Our installers fit network sockets by the thousand, in 24-port patch panels and in shallow wall boxes, and the ones we buy are too bulky for both. I'd like our own slim unshielded Cat6 keystone jack: an RJ45 socket in front, punch-down terminals for the cable's eight wires behind. Plan for 1,000,000 a year. Overall it can be 18.5 mm wide, 25 mm high and 36 mm long at most. The panel side is given: a 14.5 x 16 mm face, openings 14.6 to 14.8 mm wide and 19.3 to 19.5 mm high, and the panel's edge held between 8 and 9.8 mm behind the face. One jack must come out from behind by hand, with under 30 N of finger force, while its neighbours stay in.

In front it takes any plug to IEC 60603-7 (11.9 x 6.8 mm opening, contacts at 1.02 mm, plug's catch 2.4 mm behind the face). Each contact presses with at least 1 N, lasts 750 matings, and a latched plug holds against 75 N. At the back it takes solid wire from 26 to 23 AWG, 0.40 to 0.57 mm of copper, with the 110 and LSA tools people already own. The cable is up to 6.5 mm thick. It has to leave straight back in a panel or at a right angle in a wall box, and take a 50 N pull. The finished wires should be covered, and the cover should open again by hand.

Electrically it's Cat6 to 250 MHz: near-end crosstalk loss of 54 dB at 100 MHz and 46 dB at 250 MHz. It also carries power over Ethernet at up to 57 V. Allow 1.5 A in all eight paths at once with no more than 30 °C of rise, and 1,000 V DC between contacts. It works from -10 to 60 °C, and any structural plastic must be flame class V-0.

The designer's answer:

**What pulls against what**

Eight wires, a plug and a panel catch must share a body under 18.5 mm wide. The plug pulls forwards with 75 N and the cable pulls rearwards with 50 N. The punch-down tool pushes hard on one terminal at a time. The plug also couples its pairs, so the jack must cancel crosstalk that it doesn't cause. Positions below run forwards from the rear face of the body, and heights run up from its underside.

**Eight wires in 18.5 mm**

At 2.6 mm pitch, eight terminals in one row across take 20.8 mm, which is too wide. One row lengthwise needs 20.8 mm plus a 12.1 mm socket and 4.7 mm of cable support, or 37.6 mm, which is too long. I use two banks of four with a cable channel between them. The banks are 13.8 mm long.

The terminals could face rearwards or upwards. Facing rearwards, the jack stands on its nose under the tool, and in a wall box the cable must bend behind it. Facing upwards, the jack lies on two feet, and the cable's pairs can run back along the channel or straight up. The feet run back to the rear face, 1.9 mm behind the centres of the rearmost terminals. Feet that stopped 2.9 mm short would leave those centres 1.0 mm behind them, and if the jack tipped, the tool's blade could cut the hand that holds it.

Each terminal is a 0.4 mm phosphor bronze plate standing square to its wire. Its foot is 2.6 mm wide, the same as the pitch, so neighbours are staggered by 1.0 mm, which leaves 0.6 mm between their faces. The slit is 0.32 mm, 0.08 mm under the thinnest conductor.

**A spring with no room behind the plug**

The plug's blades touch about 8.5 mm behind the face. A straight spring of 0.45 mm strip, bent 0.9 mm in all, needs √(1.5 × 110,000 × 0.45 × 0.9 / 480) = 11.8 mm of length. It would reach 8 mm into the space of the terminals and cable.

Instead each contact runs forwards under the plug, turns in a hairpin near the face and comes back as a 9.6 mm beam at 24 degrees. I estimate 1.4 N on a middle plug. On a lever of about 6.9 mm that gives 9.7 N·mm in a hairpin 0.6 mm wide and 0.45 mm thick, or 480 MPa. The hairpins stay 0.42 mm apart. A comb with 0.6 mm slots guides the beams' ends and holds them preloaded.

**Cancelling the plug's crosstalk**

The contacts could run on into the terminals as a crossed lead frame, which saves a board. But the correction needs small capacitors of controlled size, and a lead frame can be trimmed only by changing its stamping tool. A 1.0 mm FR4 board takes the crossovers and two stages of buried plates, and new artwork trims it. The contacts' tails stand in two rows 2.3 mm apart. In one row, 0.75 mm holes at 1.02 mm pitch would leave 0.27 mm between them.

**Gripping the panel**

A fixed ramp, 1.3 mm high, hooks over the opening's upper edge. A spring arm under the body snaps past the lower one. Nose and arm span 19.4 mm, and in a 19.5 mm opening the barb still overlaps by 0.58 mm.

The arm is 1.7 mm thick and 13.7 mm long from root to barb. In a 19.3 mm opening the barb must rise 0.78 mm, which strains the root by 1.5 × 1.7 × 0.78 / 13.7² = 1.1%. An arm half as long would see over 4% at every release. Two ribs stop the arm soon after it is free.

**One insert, slid in from the rear**

The contacts' tips must enter the comb from behind, so terminals, board and contacts can't drop in from above. They form one insert that slides into an open tray under two rails. Ledges carry the board's edges, and the terminals' feet stand on the board, so the tool's push goes down to the feet.

Four barbs on the terminal block snap into notches in the rails. Each tray side spreads 0.35 mm, only during assembly, at roughly 2% strain. Under the cable's 50 N the barbs bear with 50 / (4 × 0.35 × 1.4) = 26 MPa.

**Cover and cable**

A hinged lid would have to swing round a cable that leaves upwards. A push-on cap with a 7.2 mm keyhole doesn't. Its ribs enter the wire slots and keep the wires down, and an eye in each cheek catches a hook on the bank. For the rearward exit the block carries a tongue with a seat for a 2.5 mm tie. For the upward exit the cap has two posts.

**Making a million**

Housing, block and cap are injection moulded in PC V0, which is tough enough for the snaps. Most walls are 1.1 mm, with 0.5 degree of draft.

- The housing's mould opens along the plug's axis, with slides for the tray's sides. Where its halves shut on each other, faces lean by 3 degrees. A window in the rear wall lets the core form the plug's catch.
- The block's mould opens along the banks' height, with slides for grooves, barbs and hooks.
- The cap's slides form the eyes and the posts' heads.
- The carrier that holds the contacts is PBT-GF30 V0, because it goes through soldering.
- Contacts and terminals are stamped from phosphor bronze strip. The contacts are gold plated and the terminals tinned.
- The label is die-cut PET film.

No fasteners are bought. The installer adds the cable tie.

**Order of assembly**

1. Press the contacts into the carrier and set it on the board.
2. Press the terminals into the board, and solder everything.
3. Lower the block over the terminals and stick the label into its channel.
4. Slide the insert into the housing until the barbs snap.
5. Test continuity, insulation and crosstalk, then press on the cap.

**Check against the brief**

- **Size:** met, 16.5 of 18.5 mm wide, 22.0 of 25 mm high and 32.3 of 36 mm long over feet, posts and tongue.
- **Panel opening:** met. The nose measures 14.5 x 16 mm at the shoulders and about 0.17 mm less at the front, for draft. It has 0.1 mm of play in a 14.6 mm opening. The catches stand 8 mm behind the face, the shoulders 9.8 mm.
- **Release under 30 N:** met by calculation, about 7 N at the barb and 12 N if pressed 10 mm from the arm's root. Each jack has its own arm, so its neighbours stay in.
- **Plug pull of 75 N:** met by calculation. The plug's catch bears with about 29 MPa, and the shoulders behind the panel with 75 / (2 × 0.32 × 15) = 8 MPa. PC yields at about 60 MPa.
- **Plug opening:** met, 11.9 x 6.8 mm at its narrowest, with contacts at 1.02 mm and the catch 2.4 mm behind the face.
- **Contact force of 1 N:** to be tested. I estimate 1.1 to 1.7 N over the plug's tolerances. The tightest plugs leave a slight set. What force a loose plug then gets must be worked out; under 1 N, the strip must be harder.
- **750 matings:** to be tested.
- **Wire range and tools:** to be tested. Thicker wire spreads the tines for good, so a used terminal takes only the same or a thicker wire.
- **Cable directions:** met. Upwards, the keyhole's narrowest 7.0 mm passes a 6.5 mm cable. Rearwards, the jacket ends on the tongue and the pairs run on through 5.9 x 4.7 mm.
- **Cable pull of 50 N, rearwards:** the barbs hold by calculation, but the panel latch is to be tested. It takes about 30 N, 1.2 mm off the arm's centre, which lifts the barb by some 0.4 mm of its 0.58 mm overlap. As it lifts, the load nears the barb's tip, 1.5 mm off centre, and the lift nears 0.5 mm, so a deeper barb must be worked out.
- **Cable pull of 50 N, upwards:** missed. The cap lets go at about 20 N, and its slim posts only locate a tie. Before release the tie must pull on the terminal block instead. Still to be worked out is an anchor there that bears the 50 N, reaches past the cap and leaves the tools room over the terminals. The panel latch must be tested under this pull too.
- **Cover by hand:** to be tested, estimated at 5 N to press on and 20 N to pull off.
- **Crosstalk:** to be tested. My worst estimates are 54.4 and 46.6 dB, so the board's plates will need trimming on the first lot.
- **1.5 A with 30 °C of rise:** to be tested. A contact of 12 milliohms loses 1.5² × 0.012 = 27 mW, and I estimate 24 °C.
- **57 V in use and 1,000 V DC:** to be tested. The contacts are at least 0.42 mm apart.
- **-10 to 60 °C:** to be tested together with the heating.
- **Flame class:** not shown yet. The moulding resins are V-0, but their listings must cover the thinnest walls.
- **Volume:** open. Moulding and strip stamping suit a million a year, but cavities, cycle times and assembly rate are still to be worked out.

Another weak spot remains: a six-way phone plug overbends the two outer contacts. The buyer must still say whether such plugs will be used; if so, those contacts need a softer spring.

The model doesn't have the anchor due before release: its upward tie still pulls on the cap. Nor does it have the panel latch's deeper barb, or the board's copper, whose layout and heating must be worked out first.

design.py (build123d, millimetres) builds the pieces and their assembly, and ends with product, the parts list, where each made piece names the folder of its shop programs. Its other words: bodies: what moves as one, the first standing still; joins: how the copies of a body hold; joints: a tree, each at 0 in the pose drawn; holds_by: the pair that keeps a setting, or hand, or load; flexible: thin and springy; stops: copies that meet at the end of a range; followers: pushed along until they touch; order: each copy with the way it comes from, and how far; show: about six seconds of the product at work; stands: false if it is held, hung or bolted down; mounted: what a wall, door or bench holds; comes_out: pulls right out; limbs: a latch, tab or flap that bends as part of its piece; yearly: how many are made in a year; spec: the ratings, loads, sizes and flows of such a product; tools: tool points with their payload.

FILE: design.py
"""Slim Cat6 keystone jack. The tray's rear face is y = 0, its underside z = 0; the nose points to +y."""
from math import cos, radians, sin, tan

from build123d import *


DRAFT = 0.5
SLOPE = tan(radians(DRAFT))
SHUT_OFF = 3  # the lean of edges along which the mould's halves shut on each other
LEAN = tan(radians(SHUT_OFF))
PLAY = 0.1
WALL = 1.1  # floor, roofs and ribs: polycarbonate needs 1.0 to fill after draft
OVERALL_L, WIDTH, OVERALL_H = 32.3, 16.5, 22.0

# Housing and its keystone face: 14.5 x 16, catches 8 and shoulders 9.8 behind the face
LENGTH, CORNER_R, EDGE_R = 27.6, 0.6, 0.3
NOSE_W, NOSE_H, NOSE_R = 14.5, 16.0, 0.4
CATCH_Y, SHOULDER_Y, HEAD_Y = LENGTH - 8, LENGTH - 9.8, LENGTH - 12.1
PARTING_Y = 2.9
NOSE_Z = (SHOULDER_Y - PARTING_Y) * SLOPE
TOP = NOSE_Z + NOSE_H
RAMP_W, RAMP_H, RAMP_LAND, RAMP_L = 7.7, 1.3, 0.5, 2.6
SEAM_W, SEAM_DEPTH = 9.6, 0.12
FOOT_Z, FOOT_W, FOOT_GAP = -3.95, 1.4, 10.6
FOOT_END = 13.0  # the feet run on under the front terminals
LATCH_W, LATCH_T, LATCH_Z = 8.8, 1.7, -3.3  # with the nose it spans a keystone opening of 19.3 to 19.5
LATCH_ROOT, LATCH_TIP, LATCH_R = 5.9, 22.5, 0.6
LATCH_TRAVEL, LATCH_STOP_X, LATCH_STOP_W = 0.9, 3.3, 1.5  # two ribs stop the latch 0.3 after its barb is free
ROOM_W, FLOOR_Z, RAIL_Z, TRAY_TOP = 15.2, WALL, 5.4, 7.35
RAIL_GAP, RAIL_CHAMFER = 14.2, 0.55
REBATE_L, LINING = 0.8, 0.45  # ahead of their rear rim the tray's sides are a full wall thick
WINDOW_W, WINDOW_TOP = 12.5, 14.95
MARK_D, MARK_X, MARK_Z, MARK_DEPTH = 1.4, 2.4, 12.0, 0.1
COMB_W, COMB_TOP = 0.6, 9.75
COMB_DEPTH = 0.8
TOOTH_L, TOOTH_Z, TOOTH_LEAD = 0.45, 5.9, 0.3  # the front teeth reach below the beams' whole stroke
WALL_Y = HEAD_Y + COMB_DEPTH + WALL
LEDGE_GAP, SHELF_GAP, SHELF_Y = 12.0, 8.2, 20.4  # ledges and shelves carry the board
BARB_YS, BARB_L, BARB_OUT = (3.5, 7.5), 2.0, 0.45  # the barbs meet the walls at their free upper edge

# RJ45 jack, IEC 60603-7
PITCH = 1.02
PLUG_W, PLUG_H, PLUG_Z, LEAD_IN = 11.9, 6.8, 5.3, 0.4
KEY_W, KEY_Z, KEY_TOP, TAB_W = 6.3, 9.3, 13.65, 4.06  # slots for the plug's nose and latch
PLUG_CATCH_Y, PLUG_STOP_Y, KEY_Y, STOP_GAP = LENGTH - 2.4, LENGTH - 8.6, LENGTH - 10.7, 8.8  # 6.2 for the plug's body and 8.3 for its nose
WINDOW_Z = KEY_TOP + (PLUG_CATCH_Y - PLUG_STOP_Y) * SLOPE - (PLUG_CATCH_Y - HEAD_Y) * LEAN
BAY_W, BAY_TOP, BAY_END, BAY_R = 10.4, 5.85, LENGTH - WALL, 1.5  # room for board, carrier and hairpins

# Terminal block
BLOCK_L, BLOCK_PARTING = HEAD_Y - PLAY, 3.7
BRIM_W, BRIM_TOP = 15.7, 8.65
BANK_W, BANK_L, BANK_TOP = 13.9, 13.8, 13.6
BANK_MID = BANK_L / 2
CHANNEL_W, CHANNEL_Z, CHANNEL_R, CHANNEL_DRAFT = 5.9, 5.3, 0.4, 1.0
WIRE_X, WIRE_YS = 4.75, (-5.0, -2.4, 2.4, 5.0)
GRIP_W, GRIP_H, WIRE_Z, WIRE_W, MOUTH_W, MOUTH_H = 0.9, 0.7, 9.0, 1.3, 1.8, 0.7  # wire slots
CORING_W, CORING_L = 8.6, 1.4
POCKET_L, POCKET_T, POCKET_MOUTH, FUNNEL_H, FORK_ROOM = 2.7, 0.55, 1.3, 0.5, 2.0
HOOK_W, HOOK_OUT, HOOK_Z, HOOK_H, HOOK_ANGLE = 1.1, 0.45, 9.85, 1.6, 55  # holds the cap with about 20 N
TONGUE_L = OVERALL_L - LENGTH
NECK_W = 7.0
NECK_H, TIE_W, ROOT_SIDE, ROOT_H = 1.9, 2.7, 2.0, 3.0  # a parallel seat for a 2.5 tie, then a gusset
FLANGE_W, FLANGE_SIDE, FLANGE_H = 8.2, 1.0, 2.3
LABEL_W, LABEL_L, LABEL_T, LABEL_R = 5.1, 12.8, 0.1, 0.6

# Cap
CAP_W, CHEEK_X = 16.2, 7.0
CAP_L, CAP_DRAFT, CAP_TOP, CHEEK_Z, ROOF_R = 13.7, 0.7, 15.6, BRIM_TOP + PLAY, 38.0
STUFFER_W, STUFFER_Z = 5.65, 10.0
NICK_W, NICK_H = 2.4, 0.4
RIB_Z, NOTCH_W, NOTCH_TOP = WIRE_Z + 1.2, 1.9, 12.4  # the ribs end over the wire and clear the IDC
STUB_W = 1.4  # room for the cut end of each wire
CAP_MARK_D, CAP_MARK_X, CAP_MARK_Y = 1.2, 4.4, 3.7
HOLE_D, THROAT_W = 7.2, 4.6
VENT_X, VENT_L = 4.55, 3.6
POST_X, POST_L, POST_TOP = 5.15, 2.8, FOOT_Z + OVERALL_H  # they locate a tie, and bear under 8 N sideways
KNOB_X, KNOB_H, KNOB_SLANT = 6.7, 0.8, 1.0
FINGER_W, FINGER_EYE, RIB_X = 2 * WIRE_YS[2] - STUB_W, 1.4, 6.7

# Board and terminals
BOARD_W, BOARD_T, BOARD_Z, BOARD_R = 13.6, 1.0, 2.0, 0.5
BOARD_REAR, BOARD_STEP, BOARD_FRONT, BOARD_NOSE_W = WALL + 2 * PLAY, HEAD_Y - 0.7, 21.9, 9.4
BOARD_TOP = BOARD_Z + BOARD_T
TAIL_Z, CONTACT_HOLE, IDC_HOLE = 1.5, 0.75, 0.8
IDC_W, IDC_TIP_W, IDC_T, IDC_TOP, STAGGER = 2.6, 1.6, 0.4, 12.0, 0.5  # 110 type: square to the wire, neighbours staggered
IDC_TAIL, TAIL_OFFSET = 0.8, 0.5  # 0.09 tight across its corners, so that it stands as it is pressed in
SLIT_W, SLIT_Z, FORK_W, FORK_H, EYE_W, EYE_Z = 0.32, 8.6, 1.2, 1.2, 0.4, 7.2  # short tines cut the insulation and flatten the copper, 26 to 23 AWG
BODY_Z, TAPER_Z = 4.9, 10.0  # it tapers from its body up past the seated wire
CONTACT_W, CONTACT_T = 0.45, 0.45  # 1.4 N and 480 MPa under a plug's blade, 1.1 to 1.7 N over the plug's tolerances
BEND_R = 2.5 * CONTACT_T
TIP_Y, TIP_L, TIP_ANGLE = HEAD_Y + 0.35, 0.5, 70  # low enough to enter its slot while the hairpin still stands open
LONG_Y, SHORT_Y, LEG_Z, LEG_ANGLE = 16.6, 18.9, 4.0, 32
HAIRPIN_Y, HAIRPIN_Z, BEAM_ANGLE, PRELOAD = 24.9, 2.9, 24, 3.5  # the beam passes under the plug's body
HAIRPIN_W, NARROW_Y, WIDE_Y = 0.6, 23.5, 24.0  # wider where it bends most, and 0.42 from its neighbours (IEC 60603-7: 0.36)
CARRIER_W, CARRIER_REAR, CARRIER_FRONT, CARRIER_TOP = 9.0, 15.6, 20.6, 4.8
CARRIER_CORNER = 1.4  # cut off, so that the vestige of the block's gate stands free
GROOVE_W, STAND_OFF, PAD_ROOM = 0.4, 0.2, 0.6  # the grooves grip the contacts; the solder joints vent under the carrier

PINS = {n: ((n - 4.5) * PITCH, SHORT_Y if n % 2 else LONG_Y) for n in range(1, 9)}
BANK_PINS = {-1: (4, 5, 1, 2), 1: (6, 3, 8, 7)}
IDCS = {n: Location((side * (WIRE_X + way * STAGGER), BANK_MID + y, 0), 90)
        for side, pins in BANK_PINS.items() for n, y, way in zip(pins, WIRE_YS, (-1, 1, 1, -1))}
IDC_TAILS = {n: tuple((place * Pos(TAIL_OFFSET, 0)).position)[:2] for n, place in IDCS.items()}


def across(y):
    """The sketch plane across the jack at y, facing the nose."""
    return Plane((0, y, 0), x_dir=(-1, 0, 0), z_dir=(0, 1, 0))


def band(width, low, high, radius=0, mode=Mode.ADD):
    """Sketches a centred rectangle that reaches from low to high."""
    with Locations((0, (low + high) / 2)):
        if radius:
            RectangleRounded(width, high - low, radius, mode=mode)
        else:
            Rectangle(width, high - low, mode=mode)


def symmetric(*half, mode=Mode.ADD):
    """Sketches an outline from its right half, given from the bottom up."""
    Polygon(*half, *[(-u, v) for u, v in reversed(half)], align=None, mode=mode)


def pair(*outline, mode=Mode.ADD):
    """Sketches an outline and its mirror image."""
    Polygon(*outline, align=None, mode=mode)
    Polygon(*[(-u, v) for u, v in reversed(outline)], align=None, mode=mode)


def beam_top(y):
    """The height of a contact's upper face at y."""
    return HAIRPIN_Z + (BEND_R + CONTACT_T / 2) / cos(radians(BEAM_ANGLE)) + (HAIRPIN_Y - y) * tan(radians(BEAM_ANGLE))


def make_housing():
    with BuildPart() as housing:
        # Body and nose, drafted away from the parting
        with BuildSketch(across(PARTING_Y)) as body:
            band(WIDTH, 0, TOP + NOSE_Z, CORNER_R)
        extrude(amount=SHOULDER_Y - PARTING_Y, taper=DRAFT)
        extrude(body.sketch, -PARTING_Y, taper=DRAFT)
        fillet(faces().sort_by(Axis.Y)[-1].edges(), NOSE_R)
        with BuildSketch(across(SHOULDER_Y)) as nose:
            band(NOSE_W, NOSE_Z, TOP, NOSE_R)
        extrude(amount=LENGTH - SHOULDER_Y, taper=DRAFT)
        extrude(nose.sketch, -WALL, taper=-DRAFT)
        fillet(faces().sort_by(Axis.Y)[-1].edges(), EDGE_R)

        # Tray with rails, rebate, ledges and snap notches, and the bay under the plug
        for inset, length in ((LINING, HEAD_Y), (0, REBATE_L)):
            rail = RAIL_GAP / 2 - inset
            with BuildSketch(across(0)):
                band(ROOM_W - 2 * inset, FLOOR_Z, RAIL_Z)
                fillet(vertices().group_by(Axis.Y)[0], NOSE_R)
                symmetric((rail, RAIL_Z), (rail, TRAY_TOP - RAIL_CHAMFER), (rail + RAIL_CHAMFER, TRAY_TOP),
                          (WIDTH, TRAY_TOP), (WIDTH, OVERALL_H))
            extrude(amount=length, taper=DRAFT, mode=Mode.SUBTRACT)
        with BuildSketch(Plane.XY.offset(BOARD_Z)):
            pair((LEDGE_GAP / 2 + HEAD_Y * SLOPE, BOARD_REAR), (ROOM_W / 2, BOARD_REAR), (ROOM_W / 2, HEAD_Y), (LEDGE_GAP / 2, HEAD_Y))
        extrude(amount=FLOOR_Z / 2 - BOARD_Z)
        with BuildSketch(Plane.YZ), Locations(*[(y + BARB_L / 2, 0) for y in BARB_YS]):
            band(BARB_L + 2 * PLAY, RAIL_Z - 2 * PLAY, BRIM_TOP)
        extrude(amount=WIDTH, both=True, mode=Mode.SUBTRACT)
        add(bay_room(), mode=Mode.SUBTRACT)

        # RJ45 cavity: each step widens toward the face, and the mouth has a lead-in
        roof = PLUG_Z + PLUG_H
        for start, width, low, high in ((PLUG_STOP_Y, PLUG_W, PLUG_Z, roof), (WALL_Y, STOP_GAP, beam_top(WALL_Y) + WALL, roof),
                                        (KEY_Y, KEY_W, KEY_Z, KEY_TOP), (PLUG_CATCH_Y, TAB_W, KEY_Z, WINDOW_TOP - PLAY)):
            rise = (PLUG_STOP_Y - start) * SLOPE
            with BuildSketch(across(start)):
                band(width, low + rise, high - rise)
            extrude(amount=LENGTH - start, taper=-DRAFT, mode=Mode.SUBTRACT)
        with BuildSketch(across(LENGTH - LEAD_IN)):
            band(PLUG_W, PLUG_Z, PLUG_Z + PLUG_H)
            band(KEY_W, PLUG_Z, KEY_TOP)
        extrude(amount=2 * LEAD_IN, taper=-45, mode=Mode.SUBTRACT)

        # Rear wall: core window to the plug's catch, comb, ejector marks, seam behind the ramp
        add(window_room(), mode=Mode.SUBTRACT)
        add(comb_room(), mode=Mode.SUBTRACT)
        with BuildSketch(across(HEAD_Y)), Locations((-MARK_X, MARK_Z), (MARK_X, MARK_Z)):
            Circle(MARK_D / 2)
        extrude(amount=MARK_DEPTH, mode=Mode.SUBTRACT)
        with BuildSketch(across(HEAD_Y)):
            symmetric((SEAM_W / 2 - SEAM_DEPTH, TOP - SEAM_DEPTH), (SEAM_W / 2 + 1, TOP + 1))
        extrude(amount=CATCH_Y - HEAD_Y, taper=DRAFT, mode=Mode.SUBTRACT)

        # Fixed ramp, panel latch with its stop ribs, and feet
        with BuildSketch(Plane.YZ):
            Polygon((CATCH_Y, TOP - PLAY), (CATCH_Y + RAMP_L, TOP - PLAY), (CATCH_Y + RAMP_LAND, TOP + RAMP_H), (CATCH_Y, TOP + RAMP_H), align=None)
        extrude(amount=RAMP_W / 2, both=True)
        add(panel_latch())
        with BuildSketch(across(SHOULDER_Y)), GridLocations(2 * LATCH_STOP_X, 0, 2, 1):
            band(LATCH_STOP_W, LATCH_Z + LATCH_T + LATCH_TRAVEL, FLOOR_Z / 2)
        extrude(amount=LATCH_ROOT - SHOULDER_Y, taper=-DRAFT)
        with BuildSketch(across(LATCH_ROOT)) as feet, GridLocations(FOOT_GAP + FOOT_W, 0, 2, 1):
            band(FOOT_W, FOOT_Z, FLOOR_Z / 2)
            fillet(vertices().group_by(Axis.Y)[0], EDGE_R)
        extrude(feet.sketch, -LATCH_ROOT)  # straight to the rear face, so that the jack stands flat under the tool
        extrude(feet.sketch, FOOT_END - LATCH_ROOT, taper=DRAFT)
    return housing.part


def bay_room():
    """Under the plug: sides and roof lean, the floor curves up round the hairpins, and two shelves carry the board."""
    lean = (BAY_END - HEAD_Y) * LEAN
    with BuildPart() as room:
        with BuildSketch(Plane.YZ):
            Polygon((HEAD_Y, FLOOR_Z + HEAD_Y * SLOPE), (BAY_END, FLOOR_Z + BAY_END * SLOPE), (BAY_END, BAY_TOP - lean), (HEAD_Y, BAY_TOP), align=None)
            fillet(vertices().sort_by_distance((BAY_END, FLOOR_Z))[0], BAY_R)
        extrude(amount=BAY_W, both=True)
        with BuildSketch():
            symmetric((BAY_W / 2, HEAD_Y), (BAY_W / 2 - lean, BAY_END))
        extrude(amount=TOP, mode=Mode.INTERSECT)
        with BuildPart(mode=Mode.SUBTRACT):
            with BuildSketch(Plane.YZ):
                Polygon((SHELF_Y - BOARD_T, FLOOR_Z), (BAY_END, FLOOR_Z), (BAY_END, BOARD_Z), (SHELF_Y, BOARD_Z - (BAY_END - SHELF_Y) * SLOPE), align=None)
            extrude(amount=BAY_W, both=True)
            with BuildSketch(across(HEAD_Y)):
                band(SHELF_GAP + 2 * (BOARD_FRONT - HEAD_Y) * SLOPE, 0, BAY_TOP)
            extrude(amount=BAY_END - HEAD_Y, taper=DRAFT, mode=Mode.SUBTRACT)
    return room.part


def window_room():
    """From the rear wall to the plug's catch. Its floor leans, since its core shuts on the plug's."""
    with BuildPart() as room:
        with BuildSketch(across(HEAD_Y)):
            band(WINDOW_W, WINDOW_Z - PLAY, WINDOW_TOP)
        extrude(amount=PLUG_CATCH_Y - HEAD_Y, taper=DRAFT)
        split(bisect_by=Plane((0, HEAD_Y, WINDOW_Z), z_dir=(0, -LEAN, 1)))
    return room.part


def comb_room():
    """What the core leaves of the comb: a slot for each beam and its tip, with a lead-in at the front teeth and at the rear ones."""
    bottom, heel = HEAD_Y + COMB_DEPTH, PLUG_STOP_Y - TOOTH_L - TOOTH_LEAD
    rear = beam_top(bottom)
    with BuildPart() as room:
        with BuildSketch(Plane.YZ):
            Polygon((HEAD_Y, PLUG_Z), (PLUG_STOP_Y, PLUG_Z), (PLUG_STOP_Y, TOOTH_Z), (PLUG_STOP_Y - TOOTH_L, TOOTH_Z),
                    (heel, beam_top(heel)), (bottom, rear), (HEAD_Y, rear), align=None)
        extrude(amount=STOP_GAP / 2, both=True)
        for low, end in ((TOOTH_Z, PLUG_STOP_Y), (rear, bottom)):
            with BuildSketch(across(HEAD_Y)), Locations(*[(x, 0) for x, _ in PINS.values()]):
                symmetric((COMB_W / 2 + PLAY, low), (COMB_W / 2, low + TOOTH_LEAD))
            extrude(amount=end - HEAD_Y)
        with BuildSketch(*[Plane.YZ.offset(x) for x, _ in PINS.values()]):
            Polygon((HEAD_Y, TOOTH_Z), (PLUG_STOP_Y, TOOTH_Z), (PLUG_STOP_Y, beam_top(PLUG_STOP_Y)), (bottom, rear),
                    (bottom, COMB_TOP), (HEAD_Y, COMB_TOP), align=None)
            fillet(vertices().sort_by_distance((bottom, rear))[0], BEND_R)
        extrude(amount=COMB_W / 2, both=True)
    return room.part


def panel_latch():
    """The housing's spring arm, rooted between the feet."""
    fall = (CATCH_Y - LATCH_ROOT) * SLOPE
    back = LATCH_Z + LATCH_T
    with BuildPart() as latch:
        with BuildSketch(Plane.YZ):
            Polygon((PARTING_Y, FLOOR_Z / 2), (PARTING_Y, LATCH_Z / 2), (LATCH_ROOT, LATCH_Z + fall), (CATCH_Y, LATCH_Z),
                    (CATCH_Y, FOOT_Z), (CATCH_Y + RAMP_LAND, FOOT_Z), (LATCH_TIP, back - RAMP_LAND), (LATCH_TIP, back - (LATCH_TIP - CATCH_Y) * SLOPE),
                    (LATCH_ROOT, back + fall), (LATCH_ROOT, FLOOR_Z / 2), align=None)
            fillet(vertices().sort_by_distance((LATCH_ROOT, back + fall))[0], LATCH_R)
        extrude(amount=FOOT_GAP, both=True)
        with BuildSketch():
            root = FOOT_GAP / 2 + PLAY
            symmetric((root, 0), (root, LATCH_ROOT), (LATCH_W / 2, LATCH_ROOT), (LATCH_W / 2 - (LENGTH - LATCH_ROOT) * LEAN, LENGTH))
        extrude(amount=NOSE_H, both=True, mode=Mode.INTERSECT)
    return latch.part

def make_terminal_block():
    brim = TRAY_TOP + PLAY
    with BuildPart() as block:
        # Base and rear wall, grooved for the tray's rails and tapered like them
        for inset, length in ((LINING, BLOCK_L), (0, REBATE_L - PLAY)):
            side, waist = ROOM_W / 2 - inset - PLAY, RAIL_GAP / 2 - inset - PLAY
            with BuildSketch(across(0)):
                symmetric((side, FLOOR_Z), (side, RAIL_Z - 2 * PLAY), (waist, RAIL_Z - 2 * PLAY), (waist, brim - RAIL_CHAMFER),
                          (waist + RAIL_CHAMFER, brim), (BRIM_W / 2, brim), (BRIM_W / 2, BRIM_TOP))
                fillet(vertices().group_by(Axis.Y)[0], NOSE_R)
            extrude(amount=length, taper=DRAFT)

        # Banks and cable channel. The ends are drafted, and an apron covers the board up to the housing's head
        with BuildSketch(Plane.XY.offset(BRIM_TOP - EDGE_R)):
            band(BANK_W, -WALL, BLOCK_L)
        extrude(amount=BANK_TOP - BRIM_TOP + EDGE_R, taper=DRAFT)
        with BuildSketch(Plane.YZ):
            lean = (CAP_TOP - BLOCK_PARTING) * SLOPE
            Polygon((BLOCK_PARTING * SLOPE, 0), (BLOCK_L, 0), (BLOCK_L, CHANNEL_Z), (BANK_L, CHANNEL_Z),
                    (BANK_L - lean, CAP_TOP), (lean, CAP_TOP), (0, BLOCK_PARTING), align=None)
        extrude(amount=WIDTH, both=True, mode=Mode.INTERSECT)
        with BuildSketch(across(0)):
            symmetric((CHANNEL_W / 2, CHANNEL_Z), (CHANNEL_W / 2 + OVERALL_H * tan(radians(CHANNEL_DRAFT)), CHANNEL_Z + OVERALL_H))
            fillet(vertices().group_by(Axis.Y)[0], CHANNEL_R)
        extrude(amount=BLOCK_L, mode=Mode.SUBTRACT)
        fillet(edges().group_by(Axis.Z)[-1].filter_by(Axis.Y), EDGE_R)

        # Wire slots with V mouths; the middle posts are cored from the channel
        with BuildSketch(Plane.YZ), Locations(*[(BANK_MID + y, 0) for y in WIRE_YS]):
            throat = BANK_TOP - MOUTH_H
            symmetric((GRIP_W / 2, WIRE_Z), (GRIP_W / 2 + GRIP_H * SLOPE, WIRE_Z + GRIP_H), (WIRE_W / 2, RIB_Z - PLAY),
                      (WIRE_W / 2 + (throat - RIB_Z) * SLOPE, throat), (MOUTH_W / 2, BANK_TOP))
        extrude(amount=WIDTH, both=True, mode=Mode.SUBTRACT)
        with BuildSketch(Plane.XY.offset(BANK_TOP)), Locations((0, BANK_MID)):
            RectangleRounded(CORING_W, CORING_L, EDGE_R)
        extrude(amount=CHANNEL_Z - BANK_TOP, taper=DRAFT, mode=Mode.SUBTRACT)

        # Board recess and IDC pockets
        with BuildSketch():
            band(WIDTH, WALL, LENGTH)
        extrude(amount=BOARD_TOP, mode=Mode.SUBTRACT)
        pocket = idc_pocket()
        with Locations(*IDCS.values()):
            add(pocket, mode=Mode.SUBTRACT)

        # Barbs for the notches in the tray's rails, rooted in the base; hooks for the cap's fingers
        with BuildSketch(Plane.XY.offset(BLOCK_PARTING)):
            for y in BARB_YS:
                flank = RAIL_GAP / 2 - LINING - PLAY - y * SLOPE
                pair((flank - PLAY, y), (flank + BARB_OUT, y), (flank + BARB_OUT, y + RAMP_LAND), (flank - PLAY, y + BARB_L))
        extrude(amount=brim - BLOCK_PARTING)
        with BuildSketch(across(BANK_MID)):
            flank, tip = BANK_W / 2 - PLAY, BANK_W / 2 + HOOK_OUT
            under = HOOK_Z + HOOK_OUT / tan(radians(HOOK_ANGLE))
            pair((flank, HOOK_Z - PLAY / tan(radians(HOOK_ANGLE))), (tip, under), (tip, under + PLAY), (flank, HOOK_Z + HOOK_H))
        extrude(amount=HOOK_W / 2, both=True)

        # Tongue for the cable tie: neck and flange
        neck = [tongue_section(y, NECK_W, FLANGE_SIDE, NECK_H) for y in (-TONGUE_L, WALL + TIE_W - TONGUE_L)]
        loft([*neck, tongue_section(PLAY, NECK_W, ROOT_SIDE, ROOT_H)], ruled=True)
        extrude(tongue_section(-TONGUE_L, FLANGE_W, FLANGE_SIDE, FLANGE_H), WALL, dir=(0, 1, 0))
    return block.part

def idc_pocket():
    """From below: a chamfered mouth and a guide that backs the tines; above the wire's seat, room for the fork to spread."""
    with BuildPart() as pocket:
        for z, length, thickness in ((0, POCKET_L, POCKET_MOUTH), (BOARD_TOP, POCKET_L, POCKET_MOUTH), (BOARD_TOP + FUNNEL_H, POCKET_L, POCKET_T),
                                     (BODY_Z, POCKET_L, POCKET_T), (WIRE_Z, FORK_ROOM, POCKET_T)):
            draft = 2 * (WIRE_Z - z) * SLOPE
            with BuildSketch(Plane.XY.offset(z)):
                Rectangle(length + draft, thickness + draft)
        loft(ruled=True)
        with BuildSketch(Plane.XY.offset(WIRE_Z)):
            Rectangle(FORK_ROOM, POCKET_T + PLAY)
        extrude(amount=BANK_TOP - WIRE_Z, taper=-DRAFT)
    return pocket.part


def tongue_section(y, width, edge, height):
    """Flat on top and arched below."""
    with BuildSketch(across(y)) as outline:
        with BuildLine():
            rim = Polyline((-width / 2, CHANNEL_Z - edge), (-width / 2, CHANNEL_Z), (width / 2, CHANNEL_Z), (width / 2, CHANNEL_Z - edge))
            ThreePointArc(rim @ 1, (0, CHANNEL_Z - height), rim @ 0)
        make_face()
    return outline.sketch.face()


def make_cap():
    """Centred on its cable hole."""
    lean, roof_axis = (BANK_TOP - CHEEK_Z) * SLOPE, (0, CAP_TOP - ROOF_R)
    with BuildPart() as cap:
        # Arched body with the keyhole for a cable that leaves upward
        with BuildSketch(Plane.XY.offset(CHEEK_Z)):
            Rectangle(CAP_W, CAP_L)
            Circle(HOLE_D / 2, mode=Mode.SUBTRACT)
            band(THROAT_W, 0, CAP_L, mode=Mode.SUBTRACT)
            fillet(vertices().group_by(Axis.Y)[0] + vertices().group_by(Axis.Y)[-1], NOSE_R)
        extrude(amount=POST_TOP - CHEEK_Z, taper=-CAP_DRAFT)
        with BuildSketch(across(0)), Locations(roof_axis):
            Circle(ROOF_R)
        extrude(amount=CAP_L, both=True, mode=Mode.INTERSECT)
        fillet(faces().sort_by(Axis.Z)[-1].edges() + faces().sort_by(Axis.Z)[0].edges(), EDGE_R)

        # Room for the banks. It leaves cheeks, stuffer walls, and ribs that press the wires down on both sides of each IDC; ejector pads between the ribs
        with BuildPart(mode=Mode.SUBTRACT):
            with BuildSketch(across(0)):
                symmetric((CHEEK_X + lean, CHEEK_Z), (CHEEK_X, BANK_TOP))
            extrude(amount=CAP_L, both=True)
            with BuildSketch(across(0)):
                with Locations(roof_axis):
                    Circle(ROOF_R - WALL)
                band(2 * CHEEK_X, BANK_TOP, CAP_TOP, mode=Mode.INTERSECT)
            extrude(amount=max(WIRE_YS), both=True)
            with BuildSketch(Plane.YZ), Locations(*[(y, 0) for y in WIRE_YS]):
                symmetric((WALL / 2, RIB_Z), (WALL / 2 + (CAP_TOP - RIB_Z) * SLOPE, CAP_TOP))
            extrude(amount=CAP_W, both=True, mode=Mode.SUBTRACT)
            with BuildSketch(Plane.XY.offset(STUFFER_Z)):
                band(STUFFER_W, -CAP_L, 0)
            extrude(amount=CAP_TOP - STUFFER_Z, taper=-DRAFT, mode=Mode.SUBTRACT)
        with BuildSketch(across(0)), Locations((-WIRE_X, 0), (WIRE_X, 0)):
            band(NOTCH_W, STUFFER_Z, NOTCH_TOP)
        extrude(amount=CAP_L, both=True, mode=Mode.SUBTRACT)
        with BuildSketch(Plane.XY.offset(STUFFER_Z)):
            band(STUFFER_W - 2 * WALL, WALL - CAP_L / 2, 0)
        extrude(amount=CAP_TOP - WALL - STUFFER_Z, taper=DRAFT, mode=Mode.SUBTRACT)
        with BuildSketch(across(-CAP_L)):
            band(NICK_W, STUFFER_Z, STUFFER_Z + NICK_H)
        extrude(amount=CAP_L, mode=Mode.SUBTRACT)
        with BuildSketch(Plane.XY.offset(CAP_TOP - WALL - EDGE_R)), GridLocations(2 * CAP_MARK_X, 2 * CAP_MARK_Y, 2, 2):
            Circle(CAP_MARK_D / 2)
        extrude(amount=WALL / 2)

        # Tie posts between two windows. Their feet run from rib to rib and bear on the banks
        outer = POST_X + WALL
        with BuildSketch(across(0)):
            pair((POST_X, BANK_TOP), (outer, BANK_TOP), (outer, CAP_TOP - WALL), (POST_X, CAP_TOP - WALL))
        extrude(amount=WIRE_YS[2], both=True)
        with BuildSketch(across(0)):
            for low, high in ((VENT_X, POST_X), (outer, CHEEK_X)):
                pair((low, BANK_TOP), (high, BANK_TOP), (high, CAP_TOP), (low, CAP_TOP))
        extrude(amount=VENT_L / 2, both=True, mode=Mode.SUBTRACT)
        with BuildSketch(across(0)):
            pair((POST_X, BANK_TOP), (outer, BANK_TOP), (outer, POST_TOP - KNOB_H - KNOB_SLANT),
                 (KNOB_X, POST_TOP - KNOB_H), (KNOB_X, POST_TOP), (POST_X, POST_TOP))
        extrude(amount=POST_L / 2, both=True)

        # Each cheek is notched for the wires' cut ends. The inner notches run up and free a finger, whose eye takes the bank's hook
        with BuildSketch(Plane.YZ), Locations((WIRE_YS[0], 0), (WIRE_YS[3], 0)):
            symmetric((STUB_W / 2 + PLAY, CHEEK_Z), (STUB_W / 2, RIB_Z))
        extrude(amount=WIDTH, both=True, mode=Mode.SUBTRACT)
        with BuildSketch(Plane.XY.offset(CHEEK_Z)), Locations((0, WIRE_YS[1]), (0, WIRE_YS[2])):
            Rectangle(2 * WIDTH, STUB_W)
            Rectangle(2 * RIB_X, STUB_W, mode=Mode.SUBTRACT)
        extrude(amount=BANK_TOP - CHEEK_Z, taper=DRAFT, mode=Mode.SUBTRACT)
        with BuildSketch(across(0)):
            pair((CHEEK_X, HOOK_Z), (WIDTH, HOOK_Z), (WIDTH, BANK_TOP), (CHEEK_X, BANK_TOP))
        extrude(amount=FINGER_EYE / 2, both=True, mode=Mode.SUBTRACT)
    return cap.part


def make_label():
    with BuildPart() as label:
        with BuildSketch():
            RectangleRounded(LABEL_W, LABEL_L, LABEL_R)
        extrude(amount=LABEL_T)
    return label.part


def make_board():
    with BuildPart() as board:
        with BuildSketch():
            symmetric((BOARD_W / 2, BOARD_REAR), (BOARD_W / 2, BOARD_STEP), (BOARD_NOSE_W / 2, BOARD_STEP), (BOARD_NOSE_W / 2, BOARD_FRONT))
            fillet(vertices(), BOARD_R)
        extrude(amount=BOARD_T)
        with Locations(*PINS.values()):
            Hole(CONTACT_HOLE / 2)
        with Locations(*IDC_TAILS.values()):
            Hole(IDC_HOLE / 2)
    return board.part


def make_idc():
    with BuildPart() as idc:
        with BuildSketch(Plane.XZ):
            symmetric((IDC_W / 2, BOARD_TOP), (IDC_W / 2, BODY_Z), (IDC_TIP_W / 2, TAPER_Z), (IDC_TIP_W / 2, IDC_TOP))
            with Locations((TAIL_OFFSET, 0)):
                symmetric((IDC_TAIL / 4, TAIL_Z), (IDC_TAIL / 2, BOARD_Z), (IDC_TAIL / 2, BOARD_TOP))
            symmetric((SLIT_W / 2, SLIT_Z - EYE_W), (SLIT_W / 2, IDC_TOP - FORK_H), (FORK_W / 2, IDC_TOP), mode=Mode.SUBTRACT)
            with Locations((0, (EYE_Z + SLIT_Z) / 2)):
                SlotOverall(SLIT_Z - EYE_Z, EYE_W, rotation=90, mode=Mode.SUBTRACT)
        extrude(amount=IDC_T / 2, both=True)
    return idc.part


def contact_form(row):
    """From the tail's end: its length, then each turn with the straight after it. The upturned tip rests in the comb."""
    fall, rise, tip = radians(LEG_ANGLE), radians(BEAM_ANGLE), radians(TIP_ANGLE)
    leg = (LEG_Z - HAIRPIN_Z + BEND_R * (2 * cos(fall) - 1)) / sin(fall)
    level = HAIRPIN_Y - row - BEND_R * (1 + 2 * sin(fall)) - leg * cos(fall)
    beam = (HAIRPIN_Y - TIP_Y - BEND_R * (sin(tip) - 2 * sin(rise)) - TIP_L * cos(tip)) / cos(rise)
    return LEG_Z - BEND_R - TAIL_Z, [(-90, level), (-LEG_ANGLE, leg), (180 + LEG_ANGLE - BEAM_ANGLE, beam), (BEAM_ANGLE - TIP_ANGLE, TIP_L)]


def make_contact(row):
    """Its tail stands on the z axis."""
    tail, bends = contact_form(row)
    with BuildPart() as contact:
        with BuildSketch(Plane.YZ):
            with BuildLine():
                straight = Line((0, TAIL_Z), (0, TAIL_Z + tail))
                for turn, run in bends:
                    arc = JernArc(straight @ 1, straight % 1, BEND_R, turn)
                    straight = Line(arc @ 1, arc @ 1 + (arc % 1) * run)
            trace(line_width=CONTACT_T)
        extrude(amount=HAIRPIN_W, both=True)
        with BuildSketch(), Locations((0, -row)):
            symmetric((CONTACT_W / 2, HEAD_Y), (CONTACT_W / 2, NARROW_Y), (HAIRPIN_W / 2, WIDE_Y), (HAIRPIN_W / 2, BAY_END))
        extrude(amount=COMB_TOP, mode=Mode.INTERSECT)
        chamfer(faces().sort_by(Axis.Z)[0].edges().filter_by(Axis.Y), PLAY)
    return contact.part


def make_long_contact():
    return make_contact(LONG_Y)


def make_short_contact():
    return make_contact(SHORT_Y)


def make_carrier():
    """The contacts are pressed into its grooves from above, tail first."""
    floor = LEG_Z - CONTACT_T / 2
    with BuildPart() as carrier:
        with BuildSketch(Plane.XY.offset(BOARD_TOP)):
            band(CARRIER_W, CARRIER_REAR, CARRIER_FRONT)
            chamfer(vertices().sort_by_distance((-CARRIER_W / 2, CARRIER_REAR))[0], CARRIER_CORNER)
            fillet(vertices(), NOSE_R)
        extrude(amount=CARRIER_TOP - BOARD_TOP, taper=DRAFT)
        with BuildSketch(Plane.XY.offset(BOARD_TOP)):
            band(WIDTH, LONG_Y - PAD_ROOM, SHORT_Y + PAD_ROOM)
        extrude(amount=STAND_OFF, mode=Mode.SUBTRACT)
        for x, y in PINS.values():
            rear, front = y - GROOVE_W / 2, y + GROOVE_W / 2
            with BuildSketch(Plane.YZ.offset(x)):
                Polygon((rear, BOARD_Z), (front, BOARD_Z), (front, floor), (LENGTH, floor), (LENGTH, BAY_TOP), (rear, BAY_TOP), align=None)
                fillet(vertices().sort_by_distance((front, floor))[0], BEND_R - CONTACT_T / 2)
            extrude(amount=GROOVE_W / 2, both=True, mode=Mode.SUBTRACT)
    return carrier.part


if __name__ == "__main__":
    datum = Pos(0, 0, -FOOT_Z)
    long_contact, short_contact, idc = make_long_contact(), make_short_contact(), make_idc()
    assembly = Compound(children=[
        datum * make_housing(),  # Housing-1
        datum * make_terminal_block(),  # Terminal block-1
        datum * Pos(0, BANK_MID) * make_cap(),  # Cap-1
        datum * Pos(0, BANK_MID, CHANNEL_Z) * make_label(),  # Label-1
        datum * Pos(0, 0, BOARD_Z) * make_board(),  # Board-1
        datum * make_carrier(),  # Carrier-1
        *[datum * Pos(x, y) * long_contact for x, y in PINS.values() if y == LONG_Y],  # Long contact
        *[datum * Pos(x, y) * short_contact for x, y in PINS.values() if y == SHORT_Y],  # Short contact
        *[datum * place * idc for place in IDCS.values()],  # IDC
    ])

CAP_LIFT, LATCH_SWING, FINGER_SWING, CONTACT_SWING = 9, 4.6, 6, 7.5
contacts = {n: f"{'Short' if n % 2 else 'Long'} contact-{(n + 1) // 2}" for n in PINS}
idcs = [f"IDC-{n}" for n in PINS]
fingers = {"left finger": -1, "right finger": 1}
product = {
    "name": "Slim Cat6 keystone jack",
    "yearly": 1000000,
    "pieces": {
        "Housing": {"folder": "housing", "material": "PC V0", "finish": "black plastic"},
        "Terminal block": {"folder": "terminal_block", "material": "PC V0", "finish": "white plastic"},
        "Cap": {"folder": "cap", "material": "PC V0", "finish": "#989898 frosted translucent plastic"},
        "Label": {"folder": "label", "material": "PET", "finish": "#dedede plastic"},
        "Board": {"folder": "board", "material": "FR4", "finish": "green plastic"},
        "Carrier": {"folder": "carrier", "material": "PBT-GF30 V0", "finish": "black plastic"},
        "Long contact": {"folder": "long_contact", "material": "phosphor bronze", "finish": "gold", "flexible": True},
        "Short contact": {"folder": "short_contact", "material": "phosphor bronze", "finish": "gold", "flexible": True},
        "IDC": {"folder": "idc", "material": "phosphor bronze", "finish": "tin"},
    },
    "bodies": {"jack": ["Housing-1"], "cap": ["Cap-1"]},
    "joins": [
        *[[copy, "Carrier-1", "press"] for copy in contacts.values()],
        *[[copy, "Board-1", "press"] for copy in idcs],
        *[[copy, "Board-1", "solder"] for copy in [*contacts.values(), *idcs]],
        ["Label-1", "Terminal block-1", "glue"],
        ["Terminal block-1", "Housing-1", "snap"],
    ],
    "joints": [{"name": "cap", "type": "slide", "on": "jack", "moves": "cap", "at": [0, BANK_MID, CAP_TOP - FOOT_Z], "axis": [0, 0, 1],
                "range": [0, CAP_LIFT], "comes_out": True, "holds_by": ["Cap-1", "Terminal block-1"]}],
    "stops": [{"joint": "cap", "at": 0, "between": ["Cap-1", "Terminal block-1"]}],
    "limbs": [
        {"name": "latch", "of": "Housing-1", "box": [[-LATCH_W / 2, LATCH_ROOT + LATCH_R, FOOT_Z - WALL], [LATCH_W / 2, LATCH_TIP + PLAY, LATCH_Z + LATCH_T + LATCH_TRAVEL / 2]],
         "at": [0, LATCH_ROOT + LATCH_R, LATCH_Z + LATCH_T / 2 - FOOT_Z], "axis": [1, 0, 0], "range": [0, LATCH_SWING]},
        *[{"name": name, "of": "Cap-1", "box": [[side * (CHEEK_X - PLAY), -FINGER_W / 2 - PLAY, BRIM_TOP], [side * WIDTH / 2, FINGER_W / 2 + PLAY, BANK_TOP]],
           "at": [side * (CHEEK_X + WALL / 2), BANK_MID, BANK_TOP - FOOT_Z], "axis": [0, -side, 0], "range": [0, FINGER_SWING]} for name, side in fingers.items()],
        *[{"name": f"pin {n}", "of": copy, "box": [[-PITCH / 2, HEAD_Y - PINS[n][1], LEG_Z + CONTACT_T], [PITCH / 2, BAY_END - PINS[n][1], COMB_TOP]],
           "at": [PINS[n][0], HAIRPIN_Y, HAIRPIN_Z + BEND_R - FOOT_Z], "axis": [1, 0, 0], "range": [0, CONTACT_SWING]} for n, copy in contacts.items()],
    ],
    "followers": [{"joint": name, "between": ["Cap-1", "Terminal block-1"], "toward": -1} for name in fingers],
    "order": [
        {"put": ["Housing-1"]},
        {"group": "insert", "steps": [
            {"put": ["Board-1"]},
            {"group": "contact set", "steps": [{"put": ["Carrier-1"]}, {"put": list(contacts.values()), "from": [0, 0, 1], "travel": 5}]},
            {"put": ["@contact set"], "from": [0, 0, 1], "travel": 5},
            {"put": idcs, "from": [0, 0, 1], "travel": 5},
            {"put": ["Terminal block-1"], "from": [0, 0, 1], "travel": 14},
            {"put": ["Label-1"], "from": [0, 0, 1], "travel": 10},
        ]},
        {"put": ["@insert"], "from": [0, -1, 0], "travel": 30},
        {"put": ["Cap-1"], "from": [0, 0, 1], "travel": 10},
    ],
    "show": [
        {"move": {"cap": CAP_LIFT}, "seconds": 1.5}, {"move": {"cap": 0}, "seconds": 1.5},
        {"move": {"latch": LATCH_SWING}, "seconds": 0.7}, {"move": {"latch": 0}, "seconds": 0.5},
        {"move": {f"pin {n}": CONTACT_SWING for n in PINS}, "seconds": 1}, {"move": {f"pin {n}": 0 for n in PINS}, "seconds": 0.8},  # a plug presses them
    ],
    "stands": False,
    "mounted": ["Housing-1"],
    "spec": {
        "size": [OVERALL_L, WIDTH, OVERALL_H], "grams": 7.5,
        "mates": [["Housing-1", "keystone jack"], ["Housing-1", "RJ45 jack"]],
        "swap": {"pull": [0, -1, 0], "grip": "Housing-1", "release": "latch", "tools": False},  # it is rocked off the fixed ramp first
        "amps": {"Long contact-1": 1.5, "Short contact-1": 1.5, "IDC-1": 1.5}, "volts": 57,
        "loads": [{"on": "Housing-1", "newtons": 75, "way": [0, 1, 0], "at": [(KEY_W + TAB_W) / 4, PLUG_CATCH_Y, (KEY_TOP + WINDOW_TOP) / 2 - FOOT_Z]},  # the plug's pull
                  {"on": "Terminal block-1", "newtons": 50, "way": [0, -1, 0], "at": [0, WALL - TONGUE_L, CHANNEL_Z - FLANGE_SIDE - FOOT_Z]}],  # the cable's pull
    },
}
